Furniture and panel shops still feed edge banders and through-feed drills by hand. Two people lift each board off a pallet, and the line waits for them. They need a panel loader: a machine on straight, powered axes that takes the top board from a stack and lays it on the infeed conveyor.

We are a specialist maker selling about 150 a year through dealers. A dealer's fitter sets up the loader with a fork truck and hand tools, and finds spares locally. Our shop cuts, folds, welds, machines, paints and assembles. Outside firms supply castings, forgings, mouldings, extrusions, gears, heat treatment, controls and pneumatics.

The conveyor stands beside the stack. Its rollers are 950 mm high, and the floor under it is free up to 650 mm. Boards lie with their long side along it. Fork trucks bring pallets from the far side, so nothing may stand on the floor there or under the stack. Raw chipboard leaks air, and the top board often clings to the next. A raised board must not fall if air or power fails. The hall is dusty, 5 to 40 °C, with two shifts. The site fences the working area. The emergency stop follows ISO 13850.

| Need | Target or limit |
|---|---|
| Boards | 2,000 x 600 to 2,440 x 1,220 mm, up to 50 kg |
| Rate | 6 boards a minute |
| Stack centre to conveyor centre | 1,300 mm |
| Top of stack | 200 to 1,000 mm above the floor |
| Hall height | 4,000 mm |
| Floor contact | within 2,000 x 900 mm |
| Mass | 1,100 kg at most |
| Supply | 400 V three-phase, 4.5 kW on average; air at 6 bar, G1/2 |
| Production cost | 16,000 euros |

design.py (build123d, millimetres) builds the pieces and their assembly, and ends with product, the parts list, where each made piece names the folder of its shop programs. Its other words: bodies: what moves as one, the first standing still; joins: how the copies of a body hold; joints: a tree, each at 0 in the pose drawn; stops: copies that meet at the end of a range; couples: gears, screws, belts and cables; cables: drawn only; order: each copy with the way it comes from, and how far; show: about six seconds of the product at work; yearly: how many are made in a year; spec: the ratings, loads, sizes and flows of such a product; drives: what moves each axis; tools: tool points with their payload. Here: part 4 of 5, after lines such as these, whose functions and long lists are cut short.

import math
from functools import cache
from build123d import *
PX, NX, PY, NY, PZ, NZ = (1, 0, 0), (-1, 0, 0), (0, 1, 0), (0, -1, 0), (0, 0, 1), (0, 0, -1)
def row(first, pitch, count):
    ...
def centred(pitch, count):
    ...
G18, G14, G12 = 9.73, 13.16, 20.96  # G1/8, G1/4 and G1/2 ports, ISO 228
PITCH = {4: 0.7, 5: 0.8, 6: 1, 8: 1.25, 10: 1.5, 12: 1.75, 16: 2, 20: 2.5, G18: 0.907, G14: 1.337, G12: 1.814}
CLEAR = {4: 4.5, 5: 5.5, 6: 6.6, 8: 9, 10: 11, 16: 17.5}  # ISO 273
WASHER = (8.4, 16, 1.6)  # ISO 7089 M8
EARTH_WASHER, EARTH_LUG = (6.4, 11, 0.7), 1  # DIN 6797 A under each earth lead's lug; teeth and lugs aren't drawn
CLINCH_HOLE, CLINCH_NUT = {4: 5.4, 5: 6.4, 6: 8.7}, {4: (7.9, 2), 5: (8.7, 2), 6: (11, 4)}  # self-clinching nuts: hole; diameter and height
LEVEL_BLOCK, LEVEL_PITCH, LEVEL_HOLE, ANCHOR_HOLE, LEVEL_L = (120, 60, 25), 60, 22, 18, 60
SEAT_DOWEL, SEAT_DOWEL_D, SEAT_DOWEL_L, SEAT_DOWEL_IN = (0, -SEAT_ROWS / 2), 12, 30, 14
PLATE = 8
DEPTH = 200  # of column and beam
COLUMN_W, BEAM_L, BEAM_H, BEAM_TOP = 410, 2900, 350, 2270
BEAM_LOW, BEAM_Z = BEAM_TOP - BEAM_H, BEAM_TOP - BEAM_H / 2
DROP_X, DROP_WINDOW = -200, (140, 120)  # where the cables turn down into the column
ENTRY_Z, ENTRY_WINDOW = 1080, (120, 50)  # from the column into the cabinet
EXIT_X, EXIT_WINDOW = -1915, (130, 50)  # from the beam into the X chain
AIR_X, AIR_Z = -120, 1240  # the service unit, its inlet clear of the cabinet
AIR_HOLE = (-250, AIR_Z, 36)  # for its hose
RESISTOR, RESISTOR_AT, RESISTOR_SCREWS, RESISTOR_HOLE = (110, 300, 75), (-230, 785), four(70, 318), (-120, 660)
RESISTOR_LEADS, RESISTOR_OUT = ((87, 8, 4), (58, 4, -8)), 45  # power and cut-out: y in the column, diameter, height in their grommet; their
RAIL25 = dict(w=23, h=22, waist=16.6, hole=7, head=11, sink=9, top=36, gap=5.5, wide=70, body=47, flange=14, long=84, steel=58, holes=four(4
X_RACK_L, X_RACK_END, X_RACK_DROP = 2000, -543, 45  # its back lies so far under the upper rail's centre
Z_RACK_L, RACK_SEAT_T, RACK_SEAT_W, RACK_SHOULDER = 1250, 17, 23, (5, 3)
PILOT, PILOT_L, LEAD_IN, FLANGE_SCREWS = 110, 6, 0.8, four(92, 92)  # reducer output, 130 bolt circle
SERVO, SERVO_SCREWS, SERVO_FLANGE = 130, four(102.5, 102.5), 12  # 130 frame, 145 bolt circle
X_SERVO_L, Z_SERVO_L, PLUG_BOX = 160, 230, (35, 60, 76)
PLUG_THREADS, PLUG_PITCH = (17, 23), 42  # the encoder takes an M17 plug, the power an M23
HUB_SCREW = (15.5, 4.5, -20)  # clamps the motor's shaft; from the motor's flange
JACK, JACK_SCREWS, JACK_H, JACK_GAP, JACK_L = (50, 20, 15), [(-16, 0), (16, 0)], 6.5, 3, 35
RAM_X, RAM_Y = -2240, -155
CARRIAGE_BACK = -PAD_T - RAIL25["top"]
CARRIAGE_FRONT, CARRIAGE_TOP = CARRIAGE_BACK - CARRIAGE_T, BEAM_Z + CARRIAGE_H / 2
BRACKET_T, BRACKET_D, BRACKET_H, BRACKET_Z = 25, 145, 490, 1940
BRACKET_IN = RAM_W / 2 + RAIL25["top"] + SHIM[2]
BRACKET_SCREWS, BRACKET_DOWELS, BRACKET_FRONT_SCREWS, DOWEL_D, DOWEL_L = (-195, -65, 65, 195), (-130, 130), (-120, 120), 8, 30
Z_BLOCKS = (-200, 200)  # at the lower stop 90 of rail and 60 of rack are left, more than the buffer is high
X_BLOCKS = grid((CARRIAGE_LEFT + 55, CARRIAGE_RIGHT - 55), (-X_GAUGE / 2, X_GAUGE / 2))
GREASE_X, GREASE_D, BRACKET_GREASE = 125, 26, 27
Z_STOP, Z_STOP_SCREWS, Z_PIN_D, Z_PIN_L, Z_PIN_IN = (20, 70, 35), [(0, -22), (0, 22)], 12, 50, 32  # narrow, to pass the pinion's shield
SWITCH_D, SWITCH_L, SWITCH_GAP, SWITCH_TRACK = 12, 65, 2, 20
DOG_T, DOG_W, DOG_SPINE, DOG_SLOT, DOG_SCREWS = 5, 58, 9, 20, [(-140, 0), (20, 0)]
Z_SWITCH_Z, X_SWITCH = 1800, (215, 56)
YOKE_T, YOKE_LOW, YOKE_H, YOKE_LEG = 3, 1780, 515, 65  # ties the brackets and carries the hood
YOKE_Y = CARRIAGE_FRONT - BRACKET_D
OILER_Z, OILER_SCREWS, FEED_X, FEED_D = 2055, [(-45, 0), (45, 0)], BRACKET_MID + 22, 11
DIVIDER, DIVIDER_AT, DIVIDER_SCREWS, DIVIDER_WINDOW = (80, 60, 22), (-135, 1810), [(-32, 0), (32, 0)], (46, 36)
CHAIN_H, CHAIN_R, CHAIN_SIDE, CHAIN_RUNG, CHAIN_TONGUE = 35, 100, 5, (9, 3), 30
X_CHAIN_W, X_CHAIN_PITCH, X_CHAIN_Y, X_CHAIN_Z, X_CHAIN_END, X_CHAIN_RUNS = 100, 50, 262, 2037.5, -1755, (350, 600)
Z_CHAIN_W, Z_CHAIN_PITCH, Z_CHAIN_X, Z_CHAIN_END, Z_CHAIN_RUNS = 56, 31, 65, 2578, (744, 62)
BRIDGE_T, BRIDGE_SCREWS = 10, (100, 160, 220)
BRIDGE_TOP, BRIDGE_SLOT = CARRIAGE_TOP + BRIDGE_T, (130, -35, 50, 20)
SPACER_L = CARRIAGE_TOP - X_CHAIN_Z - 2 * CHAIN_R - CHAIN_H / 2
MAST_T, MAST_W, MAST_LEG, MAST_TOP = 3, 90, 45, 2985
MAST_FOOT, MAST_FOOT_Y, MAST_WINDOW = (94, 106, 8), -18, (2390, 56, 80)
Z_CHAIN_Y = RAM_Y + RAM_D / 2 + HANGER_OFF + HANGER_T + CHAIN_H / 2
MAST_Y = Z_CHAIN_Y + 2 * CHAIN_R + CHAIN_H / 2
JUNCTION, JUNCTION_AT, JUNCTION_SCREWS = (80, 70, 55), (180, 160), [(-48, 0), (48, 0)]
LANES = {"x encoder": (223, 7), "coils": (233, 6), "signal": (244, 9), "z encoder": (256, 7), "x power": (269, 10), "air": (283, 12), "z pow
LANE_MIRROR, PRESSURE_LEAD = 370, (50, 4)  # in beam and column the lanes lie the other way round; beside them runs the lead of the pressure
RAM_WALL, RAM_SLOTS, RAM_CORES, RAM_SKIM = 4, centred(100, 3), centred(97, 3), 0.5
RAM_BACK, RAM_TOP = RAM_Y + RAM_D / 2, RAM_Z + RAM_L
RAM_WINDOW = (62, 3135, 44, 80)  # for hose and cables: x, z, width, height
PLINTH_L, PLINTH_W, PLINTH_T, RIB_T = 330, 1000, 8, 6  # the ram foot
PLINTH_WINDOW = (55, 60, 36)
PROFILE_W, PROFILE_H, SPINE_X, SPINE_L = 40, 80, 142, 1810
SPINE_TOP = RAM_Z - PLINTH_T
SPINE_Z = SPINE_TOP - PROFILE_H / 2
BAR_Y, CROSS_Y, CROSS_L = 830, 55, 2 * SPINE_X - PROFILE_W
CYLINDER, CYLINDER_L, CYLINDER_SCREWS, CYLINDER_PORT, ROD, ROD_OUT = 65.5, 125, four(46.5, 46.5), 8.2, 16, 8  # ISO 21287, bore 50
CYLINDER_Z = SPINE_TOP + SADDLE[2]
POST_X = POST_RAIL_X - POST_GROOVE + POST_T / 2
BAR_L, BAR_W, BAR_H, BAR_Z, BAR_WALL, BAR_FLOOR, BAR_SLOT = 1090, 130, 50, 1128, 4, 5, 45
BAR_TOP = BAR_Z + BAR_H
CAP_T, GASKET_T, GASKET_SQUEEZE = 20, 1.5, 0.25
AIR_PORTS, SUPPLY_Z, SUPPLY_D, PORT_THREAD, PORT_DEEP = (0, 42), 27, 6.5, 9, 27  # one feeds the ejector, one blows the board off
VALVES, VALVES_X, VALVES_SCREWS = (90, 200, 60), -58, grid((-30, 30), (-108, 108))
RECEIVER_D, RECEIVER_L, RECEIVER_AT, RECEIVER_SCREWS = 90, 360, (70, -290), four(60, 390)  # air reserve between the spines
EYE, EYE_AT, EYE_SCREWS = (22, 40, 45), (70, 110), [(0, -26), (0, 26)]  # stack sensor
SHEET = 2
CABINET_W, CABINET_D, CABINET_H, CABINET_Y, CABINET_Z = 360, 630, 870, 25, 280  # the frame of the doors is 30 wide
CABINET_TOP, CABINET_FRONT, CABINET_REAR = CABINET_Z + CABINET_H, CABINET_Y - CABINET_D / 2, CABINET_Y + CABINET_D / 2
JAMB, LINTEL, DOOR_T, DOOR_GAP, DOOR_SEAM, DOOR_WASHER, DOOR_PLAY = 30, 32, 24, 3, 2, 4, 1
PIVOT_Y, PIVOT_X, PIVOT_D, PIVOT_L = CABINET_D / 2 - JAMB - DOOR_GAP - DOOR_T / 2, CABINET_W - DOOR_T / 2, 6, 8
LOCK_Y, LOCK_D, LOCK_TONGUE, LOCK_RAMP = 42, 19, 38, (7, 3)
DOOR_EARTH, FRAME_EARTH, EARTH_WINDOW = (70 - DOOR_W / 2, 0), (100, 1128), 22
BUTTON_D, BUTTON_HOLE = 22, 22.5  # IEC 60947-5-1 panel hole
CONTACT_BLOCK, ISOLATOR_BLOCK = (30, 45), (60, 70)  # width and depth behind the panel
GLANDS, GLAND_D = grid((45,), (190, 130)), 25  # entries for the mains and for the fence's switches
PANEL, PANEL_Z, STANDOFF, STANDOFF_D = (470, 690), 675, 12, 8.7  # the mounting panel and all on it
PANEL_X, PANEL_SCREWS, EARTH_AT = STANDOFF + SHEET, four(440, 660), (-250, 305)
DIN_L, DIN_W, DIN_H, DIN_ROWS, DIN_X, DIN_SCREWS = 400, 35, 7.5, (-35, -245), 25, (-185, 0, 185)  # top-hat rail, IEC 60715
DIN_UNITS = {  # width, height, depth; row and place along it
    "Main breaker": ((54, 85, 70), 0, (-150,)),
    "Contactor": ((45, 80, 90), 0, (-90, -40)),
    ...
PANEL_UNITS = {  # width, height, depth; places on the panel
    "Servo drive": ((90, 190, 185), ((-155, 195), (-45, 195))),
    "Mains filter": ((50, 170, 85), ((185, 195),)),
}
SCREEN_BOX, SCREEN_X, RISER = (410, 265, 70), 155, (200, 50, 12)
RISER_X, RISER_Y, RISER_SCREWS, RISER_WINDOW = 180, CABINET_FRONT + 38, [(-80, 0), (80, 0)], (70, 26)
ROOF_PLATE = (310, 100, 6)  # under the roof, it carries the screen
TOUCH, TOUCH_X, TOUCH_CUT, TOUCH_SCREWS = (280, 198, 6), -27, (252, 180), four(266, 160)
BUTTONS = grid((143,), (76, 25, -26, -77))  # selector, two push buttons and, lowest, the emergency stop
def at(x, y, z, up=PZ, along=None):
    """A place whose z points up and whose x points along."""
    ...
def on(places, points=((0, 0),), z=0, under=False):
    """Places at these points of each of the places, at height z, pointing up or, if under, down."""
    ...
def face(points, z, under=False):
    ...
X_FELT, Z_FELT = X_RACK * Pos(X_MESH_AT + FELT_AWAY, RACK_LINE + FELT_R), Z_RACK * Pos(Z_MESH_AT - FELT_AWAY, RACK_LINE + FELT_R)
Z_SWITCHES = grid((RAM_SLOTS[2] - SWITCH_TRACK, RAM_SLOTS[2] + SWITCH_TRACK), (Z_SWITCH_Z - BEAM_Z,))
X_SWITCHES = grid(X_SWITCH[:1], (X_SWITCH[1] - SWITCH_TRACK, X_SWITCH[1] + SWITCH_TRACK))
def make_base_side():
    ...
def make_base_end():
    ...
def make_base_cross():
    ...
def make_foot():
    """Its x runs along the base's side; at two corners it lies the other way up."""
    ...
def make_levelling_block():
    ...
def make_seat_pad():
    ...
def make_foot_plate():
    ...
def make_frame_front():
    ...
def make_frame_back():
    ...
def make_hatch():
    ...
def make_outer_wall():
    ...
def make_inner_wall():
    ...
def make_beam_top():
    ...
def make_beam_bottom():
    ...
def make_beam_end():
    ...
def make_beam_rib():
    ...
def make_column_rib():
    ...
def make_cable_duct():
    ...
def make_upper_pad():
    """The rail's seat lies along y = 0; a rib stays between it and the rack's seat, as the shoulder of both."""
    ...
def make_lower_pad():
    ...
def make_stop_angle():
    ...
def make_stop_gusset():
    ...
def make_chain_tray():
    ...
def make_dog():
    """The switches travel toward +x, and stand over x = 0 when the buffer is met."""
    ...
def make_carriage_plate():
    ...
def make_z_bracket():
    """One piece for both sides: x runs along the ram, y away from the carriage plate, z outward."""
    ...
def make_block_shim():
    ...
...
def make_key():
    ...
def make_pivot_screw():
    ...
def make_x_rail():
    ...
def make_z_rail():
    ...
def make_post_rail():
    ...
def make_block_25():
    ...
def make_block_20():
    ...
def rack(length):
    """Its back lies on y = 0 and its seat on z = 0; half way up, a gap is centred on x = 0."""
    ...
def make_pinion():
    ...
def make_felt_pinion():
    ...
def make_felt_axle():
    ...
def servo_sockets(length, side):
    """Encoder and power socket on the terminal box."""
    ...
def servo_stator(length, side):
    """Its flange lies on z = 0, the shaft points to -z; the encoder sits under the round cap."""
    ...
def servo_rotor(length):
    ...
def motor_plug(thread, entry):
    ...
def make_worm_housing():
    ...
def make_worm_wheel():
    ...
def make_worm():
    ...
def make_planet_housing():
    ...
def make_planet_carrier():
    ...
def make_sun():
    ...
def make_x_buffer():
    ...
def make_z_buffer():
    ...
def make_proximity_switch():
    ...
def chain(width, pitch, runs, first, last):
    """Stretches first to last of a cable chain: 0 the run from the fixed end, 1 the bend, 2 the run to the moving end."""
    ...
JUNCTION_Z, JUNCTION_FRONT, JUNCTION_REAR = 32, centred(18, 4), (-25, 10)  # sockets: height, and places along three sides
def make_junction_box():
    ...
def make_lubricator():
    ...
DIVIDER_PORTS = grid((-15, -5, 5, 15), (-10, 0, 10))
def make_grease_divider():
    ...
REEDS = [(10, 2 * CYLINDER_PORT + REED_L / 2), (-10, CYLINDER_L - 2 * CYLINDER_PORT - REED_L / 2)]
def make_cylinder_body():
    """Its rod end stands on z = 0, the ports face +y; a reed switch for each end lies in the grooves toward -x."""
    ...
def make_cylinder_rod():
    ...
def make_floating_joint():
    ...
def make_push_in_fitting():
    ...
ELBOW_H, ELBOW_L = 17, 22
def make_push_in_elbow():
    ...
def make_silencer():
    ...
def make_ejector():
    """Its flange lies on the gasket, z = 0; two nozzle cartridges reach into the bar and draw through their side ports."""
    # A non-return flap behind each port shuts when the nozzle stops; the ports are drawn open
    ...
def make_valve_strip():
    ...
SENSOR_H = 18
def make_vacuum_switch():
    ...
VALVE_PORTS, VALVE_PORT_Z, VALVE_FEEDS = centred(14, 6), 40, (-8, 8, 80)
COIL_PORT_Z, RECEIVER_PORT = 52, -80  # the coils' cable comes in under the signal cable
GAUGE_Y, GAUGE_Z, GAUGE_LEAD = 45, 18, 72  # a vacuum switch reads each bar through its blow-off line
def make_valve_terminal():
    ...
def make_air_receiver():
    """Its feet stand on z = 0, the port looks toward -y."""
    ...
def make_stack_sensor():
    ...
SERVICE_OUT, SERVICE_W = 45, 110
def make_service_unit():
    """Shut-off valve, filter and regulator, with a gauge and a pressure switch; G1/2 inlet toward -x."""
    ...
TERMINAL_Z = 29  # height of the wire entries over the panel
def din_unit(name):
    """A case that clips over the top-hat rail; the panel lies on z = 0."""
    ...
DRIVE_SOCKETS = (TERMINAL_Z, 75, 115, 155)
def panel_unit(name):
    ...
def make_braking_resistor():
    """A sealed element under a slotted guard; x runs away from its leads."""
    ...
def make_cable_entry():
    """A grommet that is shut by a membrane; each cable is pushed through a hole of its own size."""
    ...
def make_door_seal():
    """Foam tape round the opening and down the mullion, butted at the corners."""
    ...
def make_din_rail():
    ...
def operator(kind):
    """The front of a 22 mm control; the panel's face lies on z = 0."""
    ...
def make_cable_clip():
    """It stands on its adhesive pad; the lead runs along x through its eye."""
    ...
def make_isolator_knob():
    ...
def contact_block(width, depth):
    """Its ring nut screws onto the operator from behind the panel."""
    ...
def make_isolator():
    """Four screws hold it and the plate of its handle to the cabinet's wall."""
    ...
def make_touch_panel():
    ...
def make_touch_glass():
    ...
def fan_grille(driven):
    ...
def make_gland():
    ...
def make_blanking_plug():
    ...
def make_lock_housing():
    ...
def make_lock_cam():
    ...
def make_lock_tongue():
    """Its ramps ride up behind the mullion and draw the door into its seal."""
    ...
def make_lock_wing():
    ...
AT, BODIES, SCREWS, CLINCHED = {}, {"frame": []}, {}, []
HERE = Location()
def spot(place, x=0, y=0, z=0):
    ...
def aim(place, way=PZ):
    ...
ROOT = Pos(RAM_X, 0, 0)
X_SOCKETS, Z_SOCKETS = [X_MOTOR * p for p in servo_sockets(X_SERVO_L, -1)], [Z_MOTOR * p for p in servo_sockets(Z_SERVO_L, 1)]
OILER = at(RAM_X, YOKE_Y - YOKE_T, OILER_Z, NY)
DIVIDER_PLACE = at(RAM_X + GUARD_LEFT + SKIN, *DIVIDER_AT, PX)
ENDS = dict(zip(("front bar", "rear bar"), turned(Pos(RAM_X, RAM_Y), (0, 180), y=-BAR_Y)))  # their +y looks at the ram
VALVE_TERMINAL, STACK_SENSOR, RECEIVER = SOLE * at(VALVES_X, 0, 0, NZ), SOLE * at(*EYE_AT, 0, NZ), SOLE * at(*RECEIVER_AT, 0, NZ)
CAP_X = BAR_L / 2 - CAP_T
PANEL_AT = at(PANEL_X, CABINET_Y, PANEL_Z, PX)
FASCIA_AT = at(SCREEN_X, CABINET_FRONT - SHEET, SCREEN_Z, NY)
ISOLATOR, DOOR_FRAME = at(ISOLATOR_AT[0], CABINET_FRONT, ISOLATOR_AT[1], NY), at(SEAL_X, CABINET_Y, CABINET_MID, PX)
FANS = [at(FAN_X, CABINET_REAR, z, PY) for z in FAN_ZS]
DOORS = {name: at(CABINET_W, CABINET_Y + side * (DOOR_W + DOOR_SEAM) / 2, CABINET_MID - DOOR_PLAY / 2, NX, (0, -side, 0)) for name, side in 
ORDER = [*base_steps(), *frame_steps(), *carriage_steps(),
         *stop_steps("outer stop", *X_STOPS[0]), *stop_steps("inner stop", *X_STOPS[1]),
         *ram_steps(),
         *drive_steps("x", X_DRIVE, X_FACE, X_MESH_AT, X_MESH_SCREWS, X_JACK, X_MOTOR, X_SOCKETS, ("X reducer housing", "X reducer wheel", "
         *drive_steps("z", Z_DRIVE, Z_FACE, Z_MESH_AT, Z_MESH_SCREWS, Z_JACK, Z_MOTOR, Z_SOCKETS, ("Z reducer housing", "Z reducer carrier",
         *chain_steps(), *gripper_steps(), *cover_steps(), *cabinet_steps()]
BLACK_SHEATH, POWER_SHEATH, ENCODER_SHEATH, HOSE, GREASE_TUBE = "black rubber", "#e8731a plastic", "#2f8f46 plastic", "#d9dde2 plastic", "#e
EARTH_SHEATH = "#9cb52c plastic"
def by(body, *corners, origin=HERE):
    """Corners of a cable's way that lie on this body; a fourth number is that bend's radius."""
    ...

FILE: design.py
def cable(d, finish, *stretches):
    """Straight from corner to corner, with bends of over three diameters."""
    way = [corner for stretch in stretches for corner in stretch]
    heads = [(b[1] - a[1]).normalized() for a, b in zip(way, way[1:])]
    points = [(*way[0][:2], heads[0])]
    for (body, p, *radius), a, b in zip(way[1:], heads, heads[1:]):
        reach = (radius[0] if radius else 3.1 * d) * math.tan(math.radians(a.get_angle(b)) / 2)
        points += [(body, p - a * reach, a), (body, p + b * reach, b)]
    points.append((*way[-1][:2], heads[-1]))
    kept = [q for p, q in zip([None] + points, points) if p is None or (q[1] - p[1]).length > 0.5]
    return {"d": d, "finish": finish, "through": [[body, [round(v, 2) for v in p], [round(v, 4) for v in head]] for body, p, head in kept]}


def through_frame(lane, drop, turn):
    """Up the column, along the beam, out of its back and round the X chain."""
    inside, bend = LANE_MIRROR - lane, X_CHAIN_END + X_CHAIN_RUNS[0] + CHAIN_R
    return (by("frame", (drop, inside, X_CHAIN_Z), (EXIT_X + turn, inside, X_CHAIN_Z), (EXIT_X + turn, lane, X_CHAIN_Z))
            + by("carriage", (bend, lane, X_CHAIN_Z, CHAIN_R), (bend, lane, UPPER_RUN, CHAIN_R)))


def through_ram(x, y, port_z=VALVE_PORT_Z):
    """From the mast's window round the Z chain and down inside the ram to the valve terminal."""
    crown, mast, port = Z_CHAIN_END + Z_CHAIN_RUNS[0] + CHAIN_R, MAST_Y - CHAIN_H / 2, SPINE_TOP - port_z
    slant = (Z_CHAIN_Y - RAM_Y - y) / 2
    return (by("carriage", (x, mast, MAST_WINDOW[0]), (x, mast, crown, CHAIN_R), (x, Z_CHAIN_Y, crown, CHAIN_R), origin=ROOT)
            + by("ram", (x, Z_CHAIN_Y, RAM_WINDOW[1] + slant), (x, RAM_Y + y, RAM_WINDOW[1] - slant), (x, RAM_Y + y, port), (VALVES_X + VALVES[0] / 2 - 6, RAM_Y + y, port), origin=ROOT))


UPPER_RUN = X_CHAIN_Z + 2 * CHAIN_R
PLUG_END, SOCKET = 33, 5  # how far over a motor's socket a cable ends in its plug, and how far it reaches into other sockets


def trunk():
    """Motor, encoder, signal and coil cables and the air hose, from cabinet and service unit to the carriage and on to the gripper."""
    lane = {name: (y, d, turn) for (name, (y, d)), turn in zip(LANES.items(), row(45, -15, len(LANES)))}
    (size, drives), cables = PANEL_UNITS["Servo drive"], []
    ends = {"x encoder": [(135, 20), (None, -20)], "x power": [(170, 60), (None, 0)], "z encoder": [(52, None)], "z power": [(52, None)]}

    def from_rail(start, y):
        """From a terminal on the upper top-hat rail into the column."""
        x0, y0, z0 = spot(PANEL_AT, *start[:2], TERMINAL_Z)
        return by("frame", (x0, y0, z0 + SOCKET), (x0, y0, ENTRY_Z - 130), (x0 + 50, LANE_MIRROR - y, ENTRY_Z - 60), (x0 + 50, LANE_MIRROR - y, ENTRY_Z), (DROP_X, LANE_MIRROR - y, ENTRY_Z))

    for (u, v), axis, sockets in zip(drives, "xz", (X_SOCKETS, Z_SOCKETS)):
        for kind, finish, depth, socket in (("encoder", ENCODER_SHEATH, DRIVE_SOCKETS[2], sockets[0]), ("power", POWER_SHEATH, DRIVE_SOCKETS[3], sockets[1])):
            (y, d, turn), (x0, y0, z0), (x1, y1, z1) = lane[f"{axis} {kind}"], spot(PANEL_AT, u, v + size[1] / 2 - SOCKET, depth), spot(ROOT.inverse() * socket, z=PLUG_END)
            rise = ends[f"{axis} {kind}"][0][0]
            last = [(rise, y, z1), *[(a or x1, b, z1) for a, b in ends[f"{axis} {kind}"] if b is not None], (x1, y1, z1)]
            cables.append(cable(d, finish, by("frame", (x0, y0, z0), (x0, y0, ENTRY_Z), (x0, LANE_MIRROR - y, ENTRY_Z), (DROP_X, LANE_MIRROR - y, ENTRY_Z)),
                                through_frame(y, DROP_X, turn), by("carriage", (rise, y, UPPER_RUN), *last, origin=ROOT)))
    (y, d, turn), box_z, rise = lane["signal"], BRIDGE_TOP + JUNCTION_Z, JUNCTION_AT[0] + JUNCTION_REAR[0]
    cables.append(cable(d, BLACK_SHEATH, from_rail(terminal("PLC", 1, 2), y), through_frame(y, DROP_X, turn),
                        by("carriage", (rise, y, UPPER_RUN), (rise, y, box_z), (rise, JUNCTION_AT[1] + JUNCTION[1] / 2 - SOCKET, box_z), origin=ROOT)))
    x, y = Z_CHAIN_X - 15, JUNCTION_AT[1] + JUNCTION_REAR[1]
    cables.append(cable(d, BLACK_SHEATH, by("carriage", (JUNCTION_AT[0] - JUNCTION[0] / 2 + SOCKET, y, box_z), (x, y, box_z), (x, y, MAST_WINDOW[0]), origin=ROOT), through_ram(x, VALVE_FEEDS[1])))
    (y, d, turn), x = lane["coils"], Z_CHAIN_X - 4  # the safety relay feeds the coils of the lift and blow-off valves
    cables.append(cable(d, BLACK_SHEATH, from_rail(terminal("Safety relay", 1, 2), y), through_frame(y, DROP_X, turn),
                        by("carriage", (x, y, UPPER_RUN), (x, y, MAST_WINDOW[0]), origin=ROOT), through_ram(x, VALVE_FEEDS[1], COIL_PORT_Z)))
    (y, d, turn), x, out = lane["air"], Z_CHAIN_X + 8, DEPTH + SERVICE_OUT
    cables.append(cable(d, HOSE, by("frame", (AIR_X - SERVICE_W / 2 + 10, out, AIR_Z), (AIR_HOLE[0], out, AIR_Z), (AIR_HOLE[0], LANE_MIRROR - y, AIR_Z)), through_frame(y, AIR_HOLE[0], turn),
                        by("carriage", (x, y, UPPER_RUN), (x, y, MAST_WINDOW[0]), origin=ROOT), through_ram(x, VALVE_FEEDS[0])))
    x, (y, d) = AIR_X - SERVICE_W / 2, PRESSURE_LEAD
    x0, y0, z0 = spot(PANEL_AT, *terminal("PLC", 1, 0)[:2], TERMINAL_Z)
    cables.append(cable(d, BLACK_SHEATH, by("frame", (x + 10, out, AIR_Z + 15), (x - 30, out, AIR_Z + 15), (AIR_HOLE[0] + 12, out - 15, AIR_Z), (AIR_HOLE[0] + 12, y, AIR_Z),
                                            (AIR_HOLE[0] + 12, y, ENTRY_Z), (x0, y, ENTRY_Z), (x0, y0, ENTRY_Z - 130), (x0, y0, z0))))
    return cables


def switch_leads():
    """From the four limit switches to the junction box."""
    top, box_z, box_y = BEAM_TOP + DOG_T + SWITCH_GAP + SWITCH_L, BRIDGE_TOP + JUNCTION_Z, JUNCTION_AT[1] - JUNCTION[1] / 2 + SOCKET
    rear, ways = RAM_BACK + DOG_T + SWITCH_GAP + SWITCH_L, []
    for (x, _), up, u in zip(Z_SWITCHES, (BRIDGE_SLOT[0] - 16, BRIDGE_SLOT[0] + 16), JUNCTION_FRONT[:2]):
        socket = JUNCTION_AT[0] + u
        ways.append([(x, rear - 3, Z_SWITCH_Z), (x, rear + 21, Z_SWITCH_Z), (x, rear + 21, Z_SWITCH_Z + 30), (up + 30, BEHIND, Z_SWITCH_Z + 100), (up + 30, BEHIND, BEAM_Z), (up, BEHIND, BEAM_Z + 60),
                     (up, BEHIND, box_z), (socket, 40, box_z), (socket, box_y, box_z)])
    for (x, y), u in zip(X_SWITCHES, JUNCTION_FRONT[2:]):
        socket = JUNCTION_AT[0] + u
        ways.append([(x, y, top - 3), (x, y, top + 18), (socket, y + 26, top + 18), (socket, y + 26, box_z), (socket, box_y, box_z)])
    return [cable(4, BLACK_SHEATH, by("carriage", *way, origin=ROOT)) for way in ways]


BEHIND, AHEAD, NIPPLE_X = CARRIAGE_BACK + 7, CARRIAGE_FRONT - 4.5, BRACKET_IN - 7  # free ways for thin lines round the carriage plate

def grease_lines():
    """From the lubricator to the divider, and from there to eight blocks and two felt pinions."""
    ports = [spot(ROOT.inverse() * DIVIDER_PLACE, u, v, SOCKET) for u, v in DIVIDER_PORTS]
    hole_y, gap, half, front = CARRIAGE_FRONT - BRACKET_GREASE, FEED_X, RAIL25["long"] / 2, YOKE_Y + 20
    z, tails = BRACKET_Z, []
    for end in Z_BLOCKS:
        nipple = z + end - math.copysign(half, end)
        tails += [[(NIPPLE_X, hole_y, z), (NIPPLE_X, RAM_Y, z + end / 4), (NIPPLE_X, RAM_Y, nipple)],
                  [(NIPPLE_X, hole_y, z), (NIPPLE_X, front, z + end / 40), (-NIPPLE_X, front, z + end / 40), (-NIPPLE_X, RAM_Y, z + end / 4), (-NIPPLE_X, RAM_Y, nipple)]]
    behind = [(GREASE_X, hole_y, z), (GREASE_X, BEHIND, z)]
    for x, dz in X_BLOCKS:
        side = math.copysign(1, x)
        tails.append([*behind, (GREASE_X + 40 * side, BEHIND, BEAM_Z + dz), (x - side * half, BEHIND, BEAM_Z + dz)])
    (x1, _, z1), (x2, _, z2) = spot(ROOT.inverse() * X_FELT), spot(ROOT.inverse() * Z_FELT)
    tails += [[*behind, (x1 - 50, BEHIND, z1), (x1 - 10, BEHIND, z1)], [(GREASE_X, hole_y, z), (GREASE_X - 20, AHEAD, z + 60), (GREASE_X - 20, AHEAD, z2), (x2 + 9, AHEAD, z2)]]
    lines = [cable(4, GREASE_TUBE, by("carriage", (x, y, low), (gap, y, low), (gap, y, z - 60), (gap + 6, hole_y, z - 30), (gap + 6, hole_y, z), *tail, origin=ROOT)) for (x, y, low), tail in zip(ports[1:], tails)]
    (x0, y0, z0), (x, y, low) = spot(ROOT.inverse() * OILER, 0, SOCKET - 80, 45), ports[0]
    return [*lines, cable(4, GREASE_TUBE, by("carriage", (x0, y0, z0), (x0, y0, DIVIDER_AT[1]), (gap, y0, DIVIDER_AT[1]), (gap, y - 40, DIVIDER_AT[1]), (gap, y, low), (x, y, low), origin=ROOT))]


def gripper_lines():
    """From the valve terminal to cylinders, reed switches, ejectors, blow-off ports, vacuum switches, air receiver and stack sensor."""
    z, lines, elbow = SPINE_TOP - VALVE_PORT_Z, [], BAR_TOP + ELBOW_H
    port_y = CYLINDER / 2 + 9
    for body, end in ENDS.items():
        side = aim(end, PX)[0]  # the bars are not turned with their ends
        ports = [[(side * (VALVES_X + u), BAR_Y - VALVES[1] / 2 + 6, z), (side * (VALVES_X + u), 320, z)] for u in VALVE_PORTS]
        low, high = CYLINDER_Z + CYLINDER_PORT, CYLINDER_Z + CYLINDER_L - CYLINDER_PORT
        reed = -CYLINDER / 2
        under, drop, edge = SPINE_Z - PROFILE_H / 2 - 14, POST_X - 26, BAR_W / 2 + 5  # the tubes of a bar hang behind its right post
        lines += [cable(4, BLACK_SHEATH, by("ram", *port, (x, 200, z), (x, 90, z), (x, 90, CYLINDER_Z + up), (x, v, CYLINDER_Z + up), (reed, v, CYLINDER_Z + up), origin=end))
                  for port, x, (v, up) in zip(ports, (reed - 15, reed - 21), REEDS)]
        lines += [cable(8, HOSE, by("ram", *ports[3], (14, 230, z), (14, 150, low), (0, 70, low), (0, port_y, low), origin=end)),
                  cable(8, HOSE, by("ram", *ports[4], (0, 200, z), (0, 90, z), (0, 90, high), (0, port_y, high), origin=end)),
                  cable(8, HOSE, by("ram", *ports[5], (side * 100, 220, under), (side * (drop - 20), 150, under), (side * (drop - 20), side * edge, under), origin=end),
                        by(body, (side * (drop - 20), side * edge, BAR_TOP - 15), (side * 380, side * edge, BAR_TOP - 15), (side * 420, side * edge, elbow), (side * 470, 0, elbow),
                           (side * (CAP_X + CAP_T / 2 - ELBOW_L + 12), 0, elbow), origin=end)),
                  cable(8, HOSE, by("ram", *ports[2], (side * 85, 220, under), (side * (drop - 32), 150, under), (side * (drop - 32), side * edge, under), origin=end),
                        by(body, (side * (drop - 32), side * edge, BAR_TOP - 25), (side * 410, side * edge, BAR_TOP - 25), (side * 450, side * edge, elbow), (side * 490, side * AIR_PORTS[1], elbow),
                           (side * (CAP_X + CAP_T / 2 - ELBOW_L + 12), side * AIR_PORTS[1], elbow), origin=end))]
    out = VALVES[0] / 2 + SENSOR_H
    lines += [cable(4, BLACK_SHEATH, by("ram", (out, side * (GAUGE_Y + 6), GAUGE_Z), (out, side * GAUGE_LEAD, GAUGE_Z), (VALVES[0] / 2 - SOCKET, side * GAUGE_LEAD, GAUGE_Z), origin=VALVE_TERMINAL)) for side in (-1, 1)]
    x, y = RECEIVER_AT[0], RAM_Y + RECEIVER_PORT
    lines.append(cable(8, HOSE, by("ram", (x, RAM_Y + RECEIVER_AT[1] + RECEIVER_L / 2 - 6, z), (x, y, z), (VALVES_X + VALVES[0] / 2 - 6, y, z), origin=ROOT)))
    x, y, high = EYE_AT[0] - EYE[0] / 2, RAM_Y + EYE_AT[1], SPINE_TOP - 30
    feed = RAM_Y + VALVE_FEEDS[2]
    return [*lines, cable(4, BLACK_SHEATH, by("ram", (x + 3, y, high), (x - 20, y, high), (10, feed, z), (VALVES_X + VALVES[0] / 2 - 6, feed, z), origin=ROOT))]


DUCTS, RISING_DUCT = (-335, -135, 50, 322), 228  # wiring ways across the panel, and the one that joins them


def terminal(name, end, slot=0, copy=0):
    """A wire entry on the panel: across, up, and the wiring way that it faces. end: 1 on top, -1 below."""
    if name in DIN_UNITS:
        (width, height, _), line, along = DIN_UNITS[name]
        u, v = DIN_X + along[copy] + centred(10, max(int(width // 10) - 1, 1))[slot], DIN_ROWS[line]
    else:
        (_, height, _), places = PANEL_UNITS[name]
        u, v = places[copy]
    v += end * (height / 2 - SOCKET)
    return u, v, min((duct for duct in DUCTS if (duct - v) * end > 0), key=lambda duct: abs(duct - v))


def cabinet_wires():
    t, wires = terminal, []

    def lead(a, duct, depth):
        """From a terminal to that wiring way."""
        u, v, own = a
        return by("frame", (u, v, depth), (u, own, depth), *[(RISING_DUCT, own, depth), (RISING_DUCT, duct, depth)] * (own != duct), origin=PANEL_AT)

    def wire(d, a, b, depths=(TERMINAL_Z, TERMINAL_Z)):
        wires.append(cable(d, BLACK_SHEATH, lead(a, b[2], depths[0]), lead(b, b[2], depths[1])[::-1]))

    def outward(d, a, duct, *corners, sheath=BLACK_SHEATH, further=()):
        wires.append(cable(d, sheath, lead(a, duct, TERMINAL_Z), by("frame", *corners), further))

    plain, (low, _, middle, high), face_x = TERMINAL_Z - 5, [PANEL_Z + v for v in DUCTS], PANEL_X + TERMINAL_Z
    # Mains: gland, terminals, isolator, breaker, filter, both contactors, drives
    entry = PANEL_Z + t("Terminals", -1)[1] - SOCKET
    wires.append(cable(13, BLACK_SHEATH, by("frame", (*GLANDS[0], CABINET_Z - 35), (*GLANDS[0], entry))))
    x, y, z = spot(ISOLATOR, z=8 - SHEET - ISOLATOR_BLOCK[1])
    for a, side in ((t("Terminals", 1, -2), -1), (t("Main breaker", 1), 1)):
        outward(5, a, DUCTS[2], (face_x, y, middle), (x + 10 * side, y, middle), (x + 10 * side, y, z - ISOLATOR_BLOCK[0] / 2 + SOCKET))
    wire(5, t("Main breaker", -1), t("Mains filter", 1), (TERMINAL_Z, plain))
    wire(5, t("Mains filter", -1), t("Contactor", -1), (plain, TERMINAL_Z))
    wire(5, t("Contactor", 1), t("Contactor", 1, copy=1))
    for copy in (0, 1):
        wire(5, t("Contactor", -1, copy, 1), t("Servo drive", -1, copy=copy))
        wire(4, t("Power supply", 1, copy), t("Servo drive", -1, copy=copy), (TERMINAL_Z, DRIVE_SOCKETS[1]))  # logic supply
        wire(4, t("PLC", 1, 6 + copy), t("Servo drive", 1, copy=copy), (TERMINAL_Z, DRIVE_SOCKETS[1]))  # field bus
        wire(4, t("Safety relay", 1), t("Contactor", 1, 2, copy))  # coil and mirror contact
        wire(4, t("Safety relay", 1, 1), t("Servo drive", -1, copy=copy), (TERMINAL_Z, DRIVE_SOCKETS[3]))  # stop, then safe torque off
    wire(5, t("Servo drive", 1), t("Servo drive", 1, copy=1))  # common DC link
    (x, z), out = RESISTOR_HOLE, DEPTH + RESISTOR_OUT  # the braking resistor, and its cut-out, which trips the stop circuit
    for a, (y, d, v) in zip((t("Servo drive", 1, copy=1), t("Safety relay", 1)), RESISTOR_LEADS):
        outward(d, a, DUCTS[3], (face_x, y, high), (face_x, y, ENTRY_Z), (x, y, ENTRY_Z), (x, y, z + v), (x, out, z + v), (RESISTOR_AT[0] + RESISTOR[0] / 2 - SOCKET, out, z + v))
    # 24 V
    wire(4, t("Main breaker", -1, -1), t("Control breaker", -1))
    wire(4, t("Control breaker", 1, 1), t("Power supply", -1))
    wire(4, t("Power supply", 1, 4), t("Terminals", 1))
    for slot, name in ((1, "Safety relay"), (7, "PLC")):  # each from its own fuse terminal
        wire(4, t("Terminals", 1, slot), t(name, -1))
    wire(4, t("Safety relay", -1, 1), t("Brake relay", -1))
    wire(4, t("Safety relay", 1, 2), t("PLC", 1, 4))
    wire(4, t("Terminals", 1, 9), t("Safety relay", -1, 2))  # fence door and light curtain
    wires.append(cable(10, BLACK_SHEATH, by("frame", (*GLANDS[1], CABINET_Z - 35), (*GLANDS[1], entry))))
    wire(4, t("Brake relay", 1), t("Servo drive", -1, copy=1), (TERMINAL_Z, DRIVE_SOCKETS[2]))
    x, y, z = spot(FANS[0], z=-55)
    outward(4, t("Terminals", -1, 8), DUCTS[0], (face_x, y - 40, low), (x, y - 40, low), (x, y - 40, z), (x, y, z))
    # Earth: cabinet, frame and both doors
    outward(5, t("Terminals", -1), DUCTS[0], (face_x, EARTH_AT[0], low), (face_x, *EARTH_AT), (20, *EARTH_AT), sheath=EARTH_SHEATH)
    y, z = FRAME_EARTH
    outward(5, t("Terminals", 1, 8), DUCTS[3], (face_x, y + 115, high), (face_x, y + 115, z), (face_x, y, z), (3 + EARTH_WASHER[2], y, z), sheath=EARTH_SHEATH)
    for slot, (name, door) in enumerate(DOORS.items(), 1):
        x, y, _ = spot(door, *DOOR_EARTH, 60)
        outward(5, t("Terminals", -1, slot), DUCTS[0], (face_x, y, low), (x, y, low), sheath=EARTH_SHEATH, further=by(f"{name} door", (*DOOR_EARTH, 60), (*DOOR_EARTH, 20), origin=door))
    # Up through the riser to the touch panel, selector, push buttons and emergency stop
    x, y, z = spot(FASCIA_AT, RISER_X - 15 - SCREEN_X, SOCKET - TOUCH_CUT[1] / 2, CABINET_FRONT - RISER_Y)
    outward(6, t("PLC", 1, 9), DUCTS[3], (face_x, y + 60, high + 30), (x, y + 60, high + 30), (x, y, high + 100), (x, y, z))
    for k, (u, v) in enumerate(BUTTONS):
        (x, y, z), up, under = spot(FASCIA_AT, u - 10, v - CONTACT_BLOCK[0] / 2 + SOCKET, 8 - SHEET - CONTACT_BLOCK[1]), RISER_X + 5 + 6 * k, CABINET_TOP + RISER[2] + 14
        start = t("Safety relay", 1, 2) if (u, v) == BUTTONS[-1] else t("PLC", -1, 2 + k)
        outward(4, start, DUCTS[3], (face_x, RISER_Y + 50, high + 10), (up, RISER_Y + 50, high + 10), (up, RISER_Y, high + 100), (up, RISER_Y, under), (x - 27, y, under),
                *[(x - 27, y, z - 18)] * (z - 18 > under + 20), (x, y, z - 18), (x, y, z))
    return wires


if __name__ == "__main__":
    assembly = Compound(children=[
        *[place * make_foot() for place in AT["Foot"]],  # Foot
        *[place * make_levelling_block() for place in AT["Levelling block"]],  # Levelling block
        *[place * make_base_side() for place in AT["Base side"]],  # Base side
        *[place * make_base_end() for place in AT["Base end"]],  # Base end
        *[place * make_base_cross() for place in AT["Base cross"]],  # Base cross
        *[place * make_seat_pad() for place in AT["Seat pad"]],  # Seat pad
        *[place * hex_bolt(20, LEVEL_L) for place in AT["Levelling screw"]],  # Levelling screw
        *[place * make_chain_tray() for place in AT["Chain tray"]],  # Chain tray
        *[place * clinch_nut(6) for place in AT["Clinch nut M6"]],  # Clinch nut M6
        *[place * make_frame_front() for place in AT["Frame front"]],  # Frame front
        *[place * make_outer_wall() for place in AT["Outer wall"]],  # Outer wall
        *[place * make_beam_bottom() for place in AT["Beam bottom"]],  # Beam bottom
        *[place * make_inner_wall() for place in AT["Inner wall"]],  # Inner wall
        *[place * make_column_rib() for place in AT["Column rib"]],  # Column rib
        *[place * make_beam_rib() for place in AT["Beam rib"]],  # Beam rib
        *[place * make_cable_duct() for place in AT["Cable duct"]],  # Cable duct
        *[place * make_beam_end() for place in AT["Beam end"]],  # Beam end
        *[place * make_beam_top() for place in AT["Beam top"]],  # Beam top
        *[place * make_frame_back() for place in AT["Frame back"]],  # Frame back
        *[place * make_foot_plate() for place in AT["Foot plate"]],  # Foot plate
        *[place * make_upper_pad() for place in AT["Upper pad"]],  # Upper pad
        *[place * make_lower_pad() for place in AT["Lower pad"]],  # Lower pad
        *[place * dowel(SEAT_DOWEL_D, SEAT_DOWEL_L) for place in AT["Dowel 12x30"]],  # Dowel 12x30
        *[place * make_x_rail() for place in AT["X rail"]],  # X rail
        *[place * rack(X_RACK_L) for place in AT["X rack"]],  # X rack
        *[place * make_dog() for place in AT["Dog"]],  # Dog
        *[place * grommet(*EXIT_WINDOW, 20, PLATE) for place in AT["Beam grommet"]],  # Beam grommet
        *[place * grommet(AIR_HOLE[2], AIR_HOLE[2], AIR_HOLE[2] / 2, PLATE) for place in AT["Hose grommet"]],  # Hose grommet
        *[place * make_hatch() for place in AT["Hatch"]],  # Hatch
        *[place * make_service_unit() for place in AT["Service unit"]],  # Service unit
        *[place * make_pinion_guard() for place in AT["Pinion guard"]],  # Pinion guard
        *[place * clinch_nut(5) for place in AT["Clinch nut M5"]],  # Clinch nut M5
        *[place * make_carriage_plate() for place in AT["Carriage plate"]],  # Carriage plate
        *[place * dowel(DOWEL_D, DOWEL_L) for place in AT["Dowel 8x30"]],  # Dowel 8x30
        *[place * make_z_bracket() for place in AT["Z bracket"]],  # Z bracket
        *[place * make_buffer_lug() for place in AT["Buffer lug"]],  # Buffer lug
        *[place * make_z_buffer() for place in AT["Z buffer"]],  # Z buffer
        *[place * make_felt_axle() for place in AT["Felt axle"]],  # Felt axle
        *[place * make_felt_pinion() for place in AT["Felt pinion"]],  # Felt pinion
        *[place * make_proximity_switch() for place in AT["Proximity switch"]],  # Proximity switch
        *[place * thin_nut(12) for place in AT["Lock nut M12"]],  # Lock nut M12
        *[place * make_block_25() for place in AT["Block 25"]],  # Block 25
        *[place * make_stop_angle() for place in AT["Stop angle"]],  # Stop angle
        *[place * make_stop_gusset() for place in AT["Stop gusset"]],  # Stop gusset
        *[place * make_x_buffer() for place in AT["X buffer"]],  # X buffer
        *[place * thin_nut(8) for place in AT["Thin nut M8"]],  # Thin nut M8
        *[place * make_ram_sole() for place in AT["Ram sole"]],  # Ram sole
        *[place * make_foot_wall() for place in AT["Foot wall"]],  # Foot wall
        *[place * make_foot_cheek() for place in AT["Foot cheek"]],  # Foot cheek
        *[place * make_foot_rib() for place in AT["Foot rib"]],  # Foot rib
        *[place * make_foot_shim() for place in AT["Foot shim"]],  # Foot shim
        *[place * make_ram() for place in AT["Ram"]],  # Ram
        *[place * make_rail_slot_bar() for place in AT["Rail slot bar"]],  # Rail slot bar
        *[place * make_z_rail() for place in AT["Z rail"]],  # Z rail
        *[place * make_rack_slot_bar() for place in AT["Rack slot bar"]],  # Rack slot bar
        *[place * make_rack_seat() for place in AT["Rack seat"]],  # Rack seat
        *[place * rack(Z_RACK_L) for place in AT["Z rack"]],  # Z rack
        *[place * slot_nut(8) for place in AT["Slot nut M8"]],  # Slot nut M8
        *[place * make_ram_stop() for place in AT["Ram stop"]],  # Ram stop
        *[place * dowel(Z_PIN_D, Z_PIN_L) for place in AT["Stop pin"]],  # Stop pin
        *[place * slot_nut(6) for place in AT["Slot nut M6"]],  # Slot nut M6
        *[place * make_block_shim() for place in AT["Block shim"]],  # Block shim
        *[place * make_worm_housing() for place in AT["X reducer housing"]],  # X reducer housing
        *[place * make_worm_wheel() for place in AT["X reducer wheel"]],  # X reducer wheel
        *[place * make_worm() for place in AT["X reducer worm"]],  # X reducer worm
        *[place * make_x_mesh_plate() for place in AT["X mesh plate"]],  # X mesh plate
        *[place * make_key() for place in AT["Key"]],  # Key
        *[place * make_pinion() for place in AT["Pinion"]],  # Pinion
        *[place * make_pinion_retainer() for place in AT["Pinion retainer"]],  # Pinion retainer
        *[place * ring(*WASHER) for place in AT["Washer M8"]],  # Washer M8
        *[place * ring(*EARTH_WASHER) for place in AT["Toothed washer M6"]],  # Toothed washer M6
        *[place * make_jack_block() for place in AT["Jack block"]],  # Jack block
        *[place * thin_nut(6) for place in AT["Thin nut M6"]],  # Thin nut M6
        *[place * hex_bolt(6, JACK_L) for place in AT["Jack screw"]],  # Jack screw
        *[place * servo_stator(X_SERVO_L, -1) for place in AT["X motor stator"]],  # X motor stator
        *[place * servo_rotor(X_SERVO_L) for place in AT["X motor rotor"]],  # X motor rotor
        *[place * motor_plug(PLUG_THREADS[0], 7.2) for place in AT["Encoder plug"]],  # Encoder plug
        *[place * motor_plug(PLUG_THREADS[1], 11.2) for place in AT["Motor plug"]],  # Motor plug
        *[place * make_planet_housing() for place in AT["Z reducer housing"]],  # Z reducer housing
        *[place * make_planet_carrier() for place in AT["Z reducer carrier"]],  # Z reducer carrier
        *[place * make_sun() for place in AT["Z reducer sun"]],  # Z reducer sun
        *[place * make_z_mesh_plate() for place in AT["Z mesh plate"]],  # Z mesh plate
        *[place * servo_stator(Z_SERVO_L, 1) for place in AT["Z motor stator"]],  # Z motor stator
        *[place * servo_rotor(Z_SERVO_L) for place in AT["Z motor rotor"]],  # Z motor rotor
        *[place * make_mast_foot() for place in AT["Mast foot"]],  # Mast foot
        *[place * make_chain_mast() for place in AT["Chain mast"]],  # Chain mast
        *[place * chain(X_CHAIN_W, X_CHAIN_PITCH, X_CHAIN_RUNS, 0, 0) for place in AT["X chain fixed part"]],  # X chain fixed part
        *[place * chain(X_CHAIN_W, X_CHAIN_PITCH, X_CHAIN_RUNS, 1, 2) for place in AT["X chain moving part"]],  # X chain moving part
        *[place * ring(CLEAR[6], 12, SPACER_L) for place in AT["Chain spacer"]],  # Chain spacer
        *[place * make_bridge() for place in AT["Bridge"]],  # Bridge
        *[place * grommet(*BRIDGE_SLOT[2:], 8, BRIDGE_T) for place in AT["Bridge grommet"]],  # Bridge grommet
        *[place * make_junction_box() for place in AT["Junction box"]],  # Junction box
        *[place * grommet(*MAST_WINDOW[1:], 12, MAST_T) for place in AT["Mast grommet"]],  # Mast grommet
        *[place * grommet(*RAM_WINDOW[2:], 12, RAM_WALL) for place in AT["Ram grommet"]],  # Ram grommet
        *[place * make_chain_hanger() for place in AT["Chain hanger"]],  # Chain hanger
        *[place * chain(Z_CHAIN_W, Z_CHAIN_PITCH, Z_CHAIN_RUNS, 0, 1) for place in AT["Z chain fixed part"]],  # Z chain fixed part
        *[place * chain(Z_CHAIN_W, Z_CHAIN_PITCH, Z_CHAIN_RUNS, 2, 2) for place in AT["Z chain moving part"]],  # Z chain moving part
        *[place * make_block_plate() for place in AT["Block plate"]],  # Block plate
        *[place * make_block_20() for place in AT["Block 20"]],  # Block 20
        *[place * make_spine() for place in AT["Spine"]],  # Spine
        *[place * make_cross_profile() for place in AT["Cross profile"]],  # Cross profile
        *[place * make_cylinder_body() for place in AT["Cylinder body"]],  # Cylinder body
        *[place * make_cylinder_rod() for place in AT["Cylinder rod"]],  # Cylinder rod
        *[place * make_cylinder_plate() for place in AT["Cylinder plate"]],  # Cylinder plate
        *[place * make_push_in_fitting() for place in AT["Push-in fitting"]],  # Push-in fitting
        *[place * make_end_cover() for place in AT["End cover"]],  # End cover
        *[place * make_supply_cap() for place in AT["Supply cap"]],  # Supply cap
        *[place * make_gasket() for place in AT["Gasket"]],  # Gasket
        *[place * make_ejector() for place in AT["Ejector"]],  # Ejector
        *[place * make_silencer() for place in AT["Silencer"]],  # Silencer
        *[place * make_push_in_elbow() for place in AT["Push-in elbow"]],  # Push-in elbow
        *[place * make_post() for place in AT["Post"]],  # Post
        *[place * make_post_rail() for place in AT["Post rail"]],  # Post rail
        *[place * make_shoe() for place in AT["Shoe"]],  # Shoe
        *[place * make_vacuum_bar() for place in AT["Vacuum bar"]],  # Vacuum bar
        *[place * make_valve_strip() for place in AT["Check valve strip"]],  # Check valve strip
        *[place * make_blind_cap() for place in AT["Blind cap"]],  # Blind cap
        *[place * make_foam() for place in AT["Foam"]],  # Foam
        *[place * make_shoe() for place in AT["Middle shoe"]],  # Middle shoe
        *[place * make_floating_joint() for place in AT["Floating joint"]],  # Floating joint
        *[place * grommet(*PLINTH_WINDOW[1:], 12, PLINTH_T) for place in AT["Sole grommet"]],  # Sole grommet
        *[place * make_valve_terminal() for place in AT["Valve terminal"]],  # Valve terminal
        *[place * make_vacuum_switch() for place in AT["Vacuum switch"]],  # Vacuum switch
        *[place * make_air_receiver() for place in AT["Air receiver"]],  # Air receiver
        *[place * make_stack_sensor() for place in AT["Stack sensor"]],  # Stack sensor
        *[place * make_drive_guard() for place in AT["Drive guard"]],  # Drive guard
        *[place * make_grease_divider() for place in AT["Grease divider"]],  # Grease divider
        *[place * make_yoke() for place in AT["Yoke"]],  # Yoke
        *[place * make_pinion_shield() for place in AT["Pinion shield"]],  # Pinion shield
        *[place * grommet(FEED_D, FEED_D, FEED_D / 2, YOKE_T) for place in AT["Yoke grommet"]],  # Yoke grommet
        *[place * make_lubricator() for place in AT["Lubricator"]],  # Lubricator
        *[place * make_hood() for place in AT["Hood"]],  # Hood
        *[place * make_roof_plate() for place in AT["Roof plate"]],  # Roof plate
        *[place * make_cabinet_floor() for place in AT["Cabinet floor"]],  # Cabinet floor
        *[place * make_cabinet_roof() for place in AT["Cabinet roof"]],  # Cabinet roof
        *[place * make_cabinet_shell() for place in AT["Cabinet shell"]],  # Cabinet shell
        *[place * make_door_frame() for place in AT["Door frame"]],  # Door frame
        *[place * clinch_nut(4) for place in AT["Clinch nut M4"]],  # Clinch nut M4
        *[place * ring(6, STANDOFF_D, STANDOFF) for place in AT["Standoff"]],  # Standoff
        *[place * dowel(6, 20) for place in AT["Earth stud"]],  # Earth stud
        *[place * make_gland() for place in AT["Cable gland"]],  # Cable gland
        *[place * thin_nut(GLAND_D, 32, 5) for place in AT["Gland nut"]],  # Gland nut
        *[place * make_blanking_plug() for place in AT["Blanking plug"]],  # Blanking plug
        *[place * make_mounting_panel() for place in AT["Mounting panel"]],  # Mounting panel
        *[place * make_din_rail() for place in AT["Top-hat rail"]],  # Top-hat rail
        *[place * din_unit("Main breaker") for place in AT["Main breaker"]],  # Main breaker
        *[place * din_unit("Contactor") for place in AT["Contactor"]],  # Contactor
        *[place * din_unit("Safety relay") for place in AT["Safety relay"]],  # Safety relay
        *[place * din_unit("Brake relay") for place in AT["Brake relay"]],  # Brake relay
        *[place * din_unit("PLC") for place in AT["PLC"]],  # PLC
        *[place * din_unit("Control breaker") for place in AT["Control breaker"]],  # Control breaker
        *[place * din_unit("Power supply") for place in AT["Power supply"]],  # Power supply
        *[place * din_unit("Terminals") for place in AT["Terminals"]],  # Terminals
        *[place * panel_unit("Servo drive") for place in AT["Servo drive"]],  # Servo drive
        *[place * make_braking_resistor() for place in AT["Braking resistor"]],  # Braking resistor
        *[place * panel_unit("Mains filter") for place in AT["Mains filter"]],  # Mains filter
        *[place * make_screen_housing() for place in AT["Screen housing"]],  # Screen housing
        *[place * make_screen_back() for place in AT["Screen back"]],  # Screen back
        *[place * make_screen_riser() for place in AT["Screen riser"]],  # Screen riser
        *[place * make_fascia() for place in AT["Fascia"]],  # Fascia
        *[place * make_touch_panel() for place in AT["Touch panel"]],  # Touch panel
        *[place * make_touch_glass() for place in AT["Touch glass"]],  # Touch glass
        *[place * operator("selector") for place in AT["Selector"]],  # Selector
        *[place * operator("button") for place in AT["Push button"]],  # Push button
        *[place * contact_block(*CONTACT_BLOCK) for place in AT["Selector contacts"]],  # Selector contacts
        *[place * contact_block(*CONTACT_BLOCK) for place in AT["Button contacts"]],  # Button contacts
        *[place * make_cable_entry() for place in AT["Cabinet grommet"]],  # Cabinet grommet
        *[place * fan_grille(True) for place in AT["Filter fan"]],  # Filter fan
        *[place * fan_grille(False) for place in AT["Outlet filter"]],  # Outlet filter
        *[place * operator("isolator") for place in AT["Isolator handle"]],  # Isolator handle
        *[place * make_cable_clip() for place in AT["Cable clip"]],  # Cable clip
        *[place * make_isolator_knob() for place in AT["Isolator knob"]],  # Isolator knob
        *[place * make_isolator() for place in AT["Isolator"]],  # Isolator
        *[place * operator("stop") for place in AT["Stop button"]],  # Stop button
        *[place * contact_block(*CONTACT_BLOCK) for place in AT["Stop contacts"]],  # Stop contacts
        *[place * grommet(*RISER_WINDOW, 10, RISER[2] + 2 * SHEET + ROOF_PLATE[2]) for place in AT["Riser grommet"]],  # Riser grommet
        *[place * make_mullion() for place in AT["Mullion"]],  # Mullion

        *[place * make_door_seal() for place in AT["Door seal"]],  # Door seal
        *[place * ring(PIVOT_D + 0.2, 12, DOOR_WASHER) for place in AT["Door washer"]],  # Door washer
        *[place * make_door() for place in AT["Door"]],  # Door
        *[place * make_door_rib() for place in AT["Door rib"]],  # Door rib
        *[place * make_pivot_screw() for place in AT["Pivot screw"]],  # Pivot screw
        *[place * make_lock_housing() for place in AT["Lock housing"]],  # Lock housing
        *[place * make_lock_cam() for place in AT["Lock spindle"]],  # Lock spindle
        *[place * thin_nut(LOCK_D, 24, 3) for place in AT["Lock nut M19"]],  # Lock nut M19
        *[place * make_lock_tongue() for place in AT["Lock tongue"]],  # Lock tongue
        *[place * make_lock_wing() for place in AT["Lock wing"]],  # Lock wing
        *[place * button_screw(4, 6) for place in AT["Button screw M4x6"]],  # Button screw M4x6
        *[place * button_screw(4, 8) for place in AT["Button screw M4x8"]],  # Button screw M4x8
        *[place * button_screw(4, 10) for place in AT["Button screw M4x10"]],  # Button screw M4x10
        *[place * button_screw(4, 12) for place in AT["Button screw M4x12"]],  # Button screw M4x12
        *[place * button_screw(4, 16) for place in AT["Button screw M4x16"]],  # Button screw M4x16
        *[place * button_screw(5, 6) for place in AT["Button screw M5x6"]],  # Button screw M5x6
        *[place * button_screw(5, 8) for place in AT["Button screw M5x8"]],  # Button screw M5x8
        *[place * button_screw(5, 10) for place in AT["Button screw M5x10"]],  # Button screw M5x10
        *[place * button_screw(5, 12) for place in AT["Button screw M5x12"]],  # Button screw M5x12
        *[place * button_screw(5, 30) for place in AT["Button screw M5x30"]],  # Button screw M5x30
        *[place * button_screw(6, 8) for place in AT["Button screw M6x8"]],  # Button screw M6x8
        *[place * button_screw(6, 10) for place in AT["Button screw M6x10"]],  # Button screw M6x10
        *[place * button_screw(6, 12) for place in AT["Button screw M6x12"]],  # Button screw M6x12
        *[place * button_screw(6, 16) for place in AT["Button screw M6x16"]],  # Button screw M6x16
        *[place * button_screw(6, 40) for place in AT["Button screw M6x40"]],  # Button screw M6x40
        *[place * cap_screw(4, 16) for place in AT["Cap screw M4x16"]],  # Cap screw M4x16
        *[place * cap_screw(5, 10) for place in AT["Cap screw M5x10"]],  # Cap screw M5x10
        *[place * cap_screw(5, 12) for place in AT["Cap screw M5x12"]],  # Cap screw M5x12
        *[place * cap_screw(5, 20) for place in AT["Cap screw M5x20"]],  # Cap screw M5x20
        *[place * cap_screw(6, 20) for place in AT["Cap screw M6x20"]],  # Cap screw M6x20
        *[place * cap_screw(6, 25) for place in AT["Cap screw M6x25"]],  # Cap screw M6x25
        *[place * cap_screw(6, 35) for place in AT["Cap screw M6x35"]],  # Cap screw M6x35
        *[place * cap_screw(6, 45) for place in AT["Cap screw M6x45"]],  # Cap screw M6x45
        *[place * cap_screw(8, 12) for place in AT["Cap screw M8x12"]],  # Cap screw M8x12
        *[place * cap_screw(8, 16) for place in AT["Cap screw M8x16"]],  # Cap screw M8x16
        *[place * cap_screw(8, 20) for place in AT["Cap screw M8x20"]],  # Cap screw M8x20
        *[place * cap_screw(8, 25) for place in AT["Cap screw M8x25"]],  # Cap screw M8x25
        *[place * cap_screw(8, 30) for place in AT["Cap screw M8x30"]],  # Cap screw M8x30
        *[place * cap_screw(8, 35) for place in AT["Cap screw M8x35"]],  # Cap screw M8x35
        *[place * cap_screw(8, 45) for place in AT["Cap screw M8x45"]],  # Cap screw M8x45
        *[place * cap_screw(8, 70) for place in AT["Cap screw M8x70"]],  # Cap screw M8x70
        *[place * cap_screw(10, 35) for place in AT["Cap screw M10x35"]],  # Cap screw M10x35
        *[place * cap_screw(16, 25) for place in AT["Cap screw M16x25"]],  # Cap screw M16x25
        *[place * sunk_screw(6, 20) for place in AT["Sunk screw M6x20"]],  # Sunk screw M6x20
        *[place * sunk_screw(8, 25) for place in AT["Sunk screw M8x25"]],  # Sunk screw M8x25
        *[place * sunk_screw(8, 30) for place in AT["Sunk screw M8x30"]],  # Sunk screw M8x30
    ])

WHITE, DARK, BLACK, BLUE = "#e4e3ea paint", "#3c3c40 paint", "black plastic", "#1f66c8 paint"
BRIGHT, ZINC, BLACKENED, GROUND = "anodised aluminium", "zinc steel", "blackened steel", "steel"
S235, DC01, ALU, EXTRUDED = "mild steel S235", "steel DC01", "aluminium 6061-T6", "aluminium 6063-T6"
MADE = {
    (S235, WHITE): ("Foot", "Levelling block", "Base side", "Base end", "Base cross", "Seat pad", "Frame front", "Frame back", "Outer wall", "Inner wall", "Beam top", "Beam bottom", "Beam end",
                    "Beam rib", "Column rib", "Foot plate", "Upper pad", "Lower pad", "Chain tray", "Yoke", "Mullion", "Screen riser", "Roof plate"),
    (S235, DARK): ("Stop angle", "Stop gusset", "Bridge", "Chain hanger", "Cylinder plate", "Pinion shield"),
    (S235, "#9a9aa0 paint"): ("Chain mast", "Mast foot"),
    (S235, ZINC): ("Dog", "Ram stop"),
    (S235, BLACKENED): ("X mesh plate", "Z mesh plate", "Jack block", "Pinion retainer"),
    (S235, GROUND): ("Rail slot bar", "Rack slot bar"),
    (DC01, WHITE): ("Hood", "End cover", "Cabinet shell", "Cabinet roof", "Cabinet floor", "Door frame", "Door", "Door rib", "Screen housing", "Screen back", "Fascia", "Cable duct", "Hatch"),
    (DC01, DARK): ("Drive guard", "Pinion guard"),
    (DC01, GROUND): ("Block shim",),
    ("galvanised steel DX51D", ZINC): ("Mounting panel",),
    (ALU, BRIGHT): ("Carriage plate", "Z bracket", "Buffer lug", "Rack seat", "Block plate", "Post", "Shoe"),
    ("aluminium 5052-H32", "#d2d1d8 paint"): ("Ram sole", "Foot wall", "Foot cheek", "Foot rib"),
    ("aluminium 5052-H32", "aluminium"): ("Foot shim",),
    (ALU, "black anodised aluminium"): ("Middle shoe",),
    (ALU, BLUE): ("Supply cap", "Blind cap"),
    (EXTRUDED, BRIGHT): ("Ram", "Spine", "Cross profile", "Vacuum bar"),
    ("rubber NBR", "black rubber"): ("Gasket",),
    ("foam", "black rubber"): ("Foam",),
}
pieces = {name: {"folder": name.lower().replace("middle ", "").replace(" ", "_"), "material": material, "finish": finish} for (material, finish), names in MADE.items() for name in names}
pieces["End cover"]["inside"] = DARK


def threads(places, d, length, male=False, pitch=None):
    """Threads that run from these places toward their -z."""
    return [{"male": male, "d": d, "pitch": pitch or PITCH[d], "from": spot(p), "to": spot(p, z=-length)} for p in places]


def bought(what, grams, finish, material="steel", *thread_lists):
    return {"bought": what, "grams": grams, "finish": finish, "material": material, **({"threads": sum(thread_lists, [])} if thread_lists else {})}


def lock_nut(d, pitch, height, grams, finish=ZINC, material="steel"):
    return bought(f"lock nut M{d}x{pitch}", grams, finish, material, threads([Pos(0, 0, height)], d, height, pitch=pitch))


def motor_stator(what, grams, length, side):
    return bought(what, grams, BLACK, "aluminium", *[threads(on([socket], z=10), d, 10, True, 1) for socket, d in zip(servo_sockets(length, side), PLUG_THREADS)])


def reducer_housing(what, grams, motor, depth):
    return bought(what, grams, DARK, "aluminium", threads(face(FLANGE_SCREWS, 0, True), 8, depth), threads(on([motor], SERVO_SCREWS), 8, 16))


def control(what, grams, finish):
    return bought(what, grams, finish, "PA6", threads([Pos(0, 0, -SHEET)], BUTTON_D, 14, True, 1.5))


def behind_panel(what, grams):
    return bought(what, grams, BLACK, "PA6", threads([Pos(0, 0, -SHEET)], BUTTON_D, 15, pitch=1.5))


X_SERVO = "AC servo motor 130 frame, 400 V, 1.5 kW, 4.77 N m, 3000 rpm, multi-turn absolute encoder, IP65"
Z_SERVO = "AC servo motor 130 frame, 400 V, 2.5 kW, 7.96 N m, 3000 rpm, spring brake 24 V 16 N m, multi-turn absolute encoder, IP65"
WORM, PLANET = "right-angle servo worm reducer 50, 7:1, output 32 on taper roller bearings", "planetary reducer 115, 10:1, output 32 on taper roller bearings"
X_CHAIN_NAME, Z_CHAIN_NAME = (f"energy chain {CHAIN_H} x {w}, radius {CHAIN_R}, with end brackets and strain relief combs" for w in (X_CHAIN_W, Z_CHAIN_W))
AIR_CYLINDER, FELT = "compact cylinder ISO 21287 50 x 80, double acting, with two reed switches 24 V", "felt lubricating pinion, module 2, 18 teeth, helical, on its axle"
LOCK, HMI, HANDLE = "quarter-turn cabinet lock", "touch panel 12 inch, 24 V 15 W", "rotary handle for an isolator, 22 mm, lockable"
STOP, SELECTOR, PUSH = (f"{kind} 22 mm with its contact block, 24 V 2 A" for kind in ("two-channel emergency stop button", "selector switch", "push button"))
G18_MALE, SHAFT_END, HUB = threads([HERE], G18, 6, True), threads([at(0, 0, 0.5, NZ)], 8, 21.5), threads([at(HUB_SCREW[0], -1, HUB_SCREW[2], PY)], 5, 12)
pieces |= {name: {"bought": size, "finish": BLACKENED if name.startswith("Cap") else ZINC} for name, size in SCREWS.items()}
pieces |= {
    "Washer M8": {"bought": "ISO7089 M8"}, "Thin nut M6": {"bought": "ISO4035 M6"}, "Thin nut M8": {"bought": "ISO4035 M8"},
    "Levelling screw": {"bought": f"ISO4017 M20x{LEVEL_L}"}, "Jack screw": {"bought": f"ISO4017 M6x{JACK_L}"},
    **{f"Clinch nut M{d}": {"bought": f"CLINCH M{d}"} for d in CLINCH_NUT},
    "Dowel 12x30": {"bought": "ISO2338 12x30"}, "Dowel 8x30": {"bought": "ISO2338 8x30"},
    "Stop pin": bought("hardened dowel pin 12 m6 x 50, steel, ISO 8734", 44, GROUND),
    "Standoff": {"bought": "STANDOFF M6x12"}, "Earth stud": {"bought": "STUD M6x20"},
    **{f"Slot nut M{d}": bought(f"T-slot nut for profile, slot 8, M{d}, with ball, steel", 13, ZINC, "steel", threads([Pos(0, 0, 1.2)], d, 7.6)) for d in (6, 8)},
    "Key": bought("parallel key DIN 6885 B 10x8x22", 14, GROUND),
    "Pivot screw": bought("shoulder screw ISO 7379 6 x 8, M5", 5, BLACKENED, "steel", threads([HERE], 5, 6, True)),
    "Toothed washer M6": bought("toothed lock washer DIN 6797 A 6.4", 0.4, ZINC),
    "Door washer": bought("spacer sleeve 6.2 x 12 x 4, polyamide", 0.4, BLACK, "PA6"),
    "Chain spacer": bought("spacer sleeve 6.6 x 12 x 30, steel", 19, ZINC),
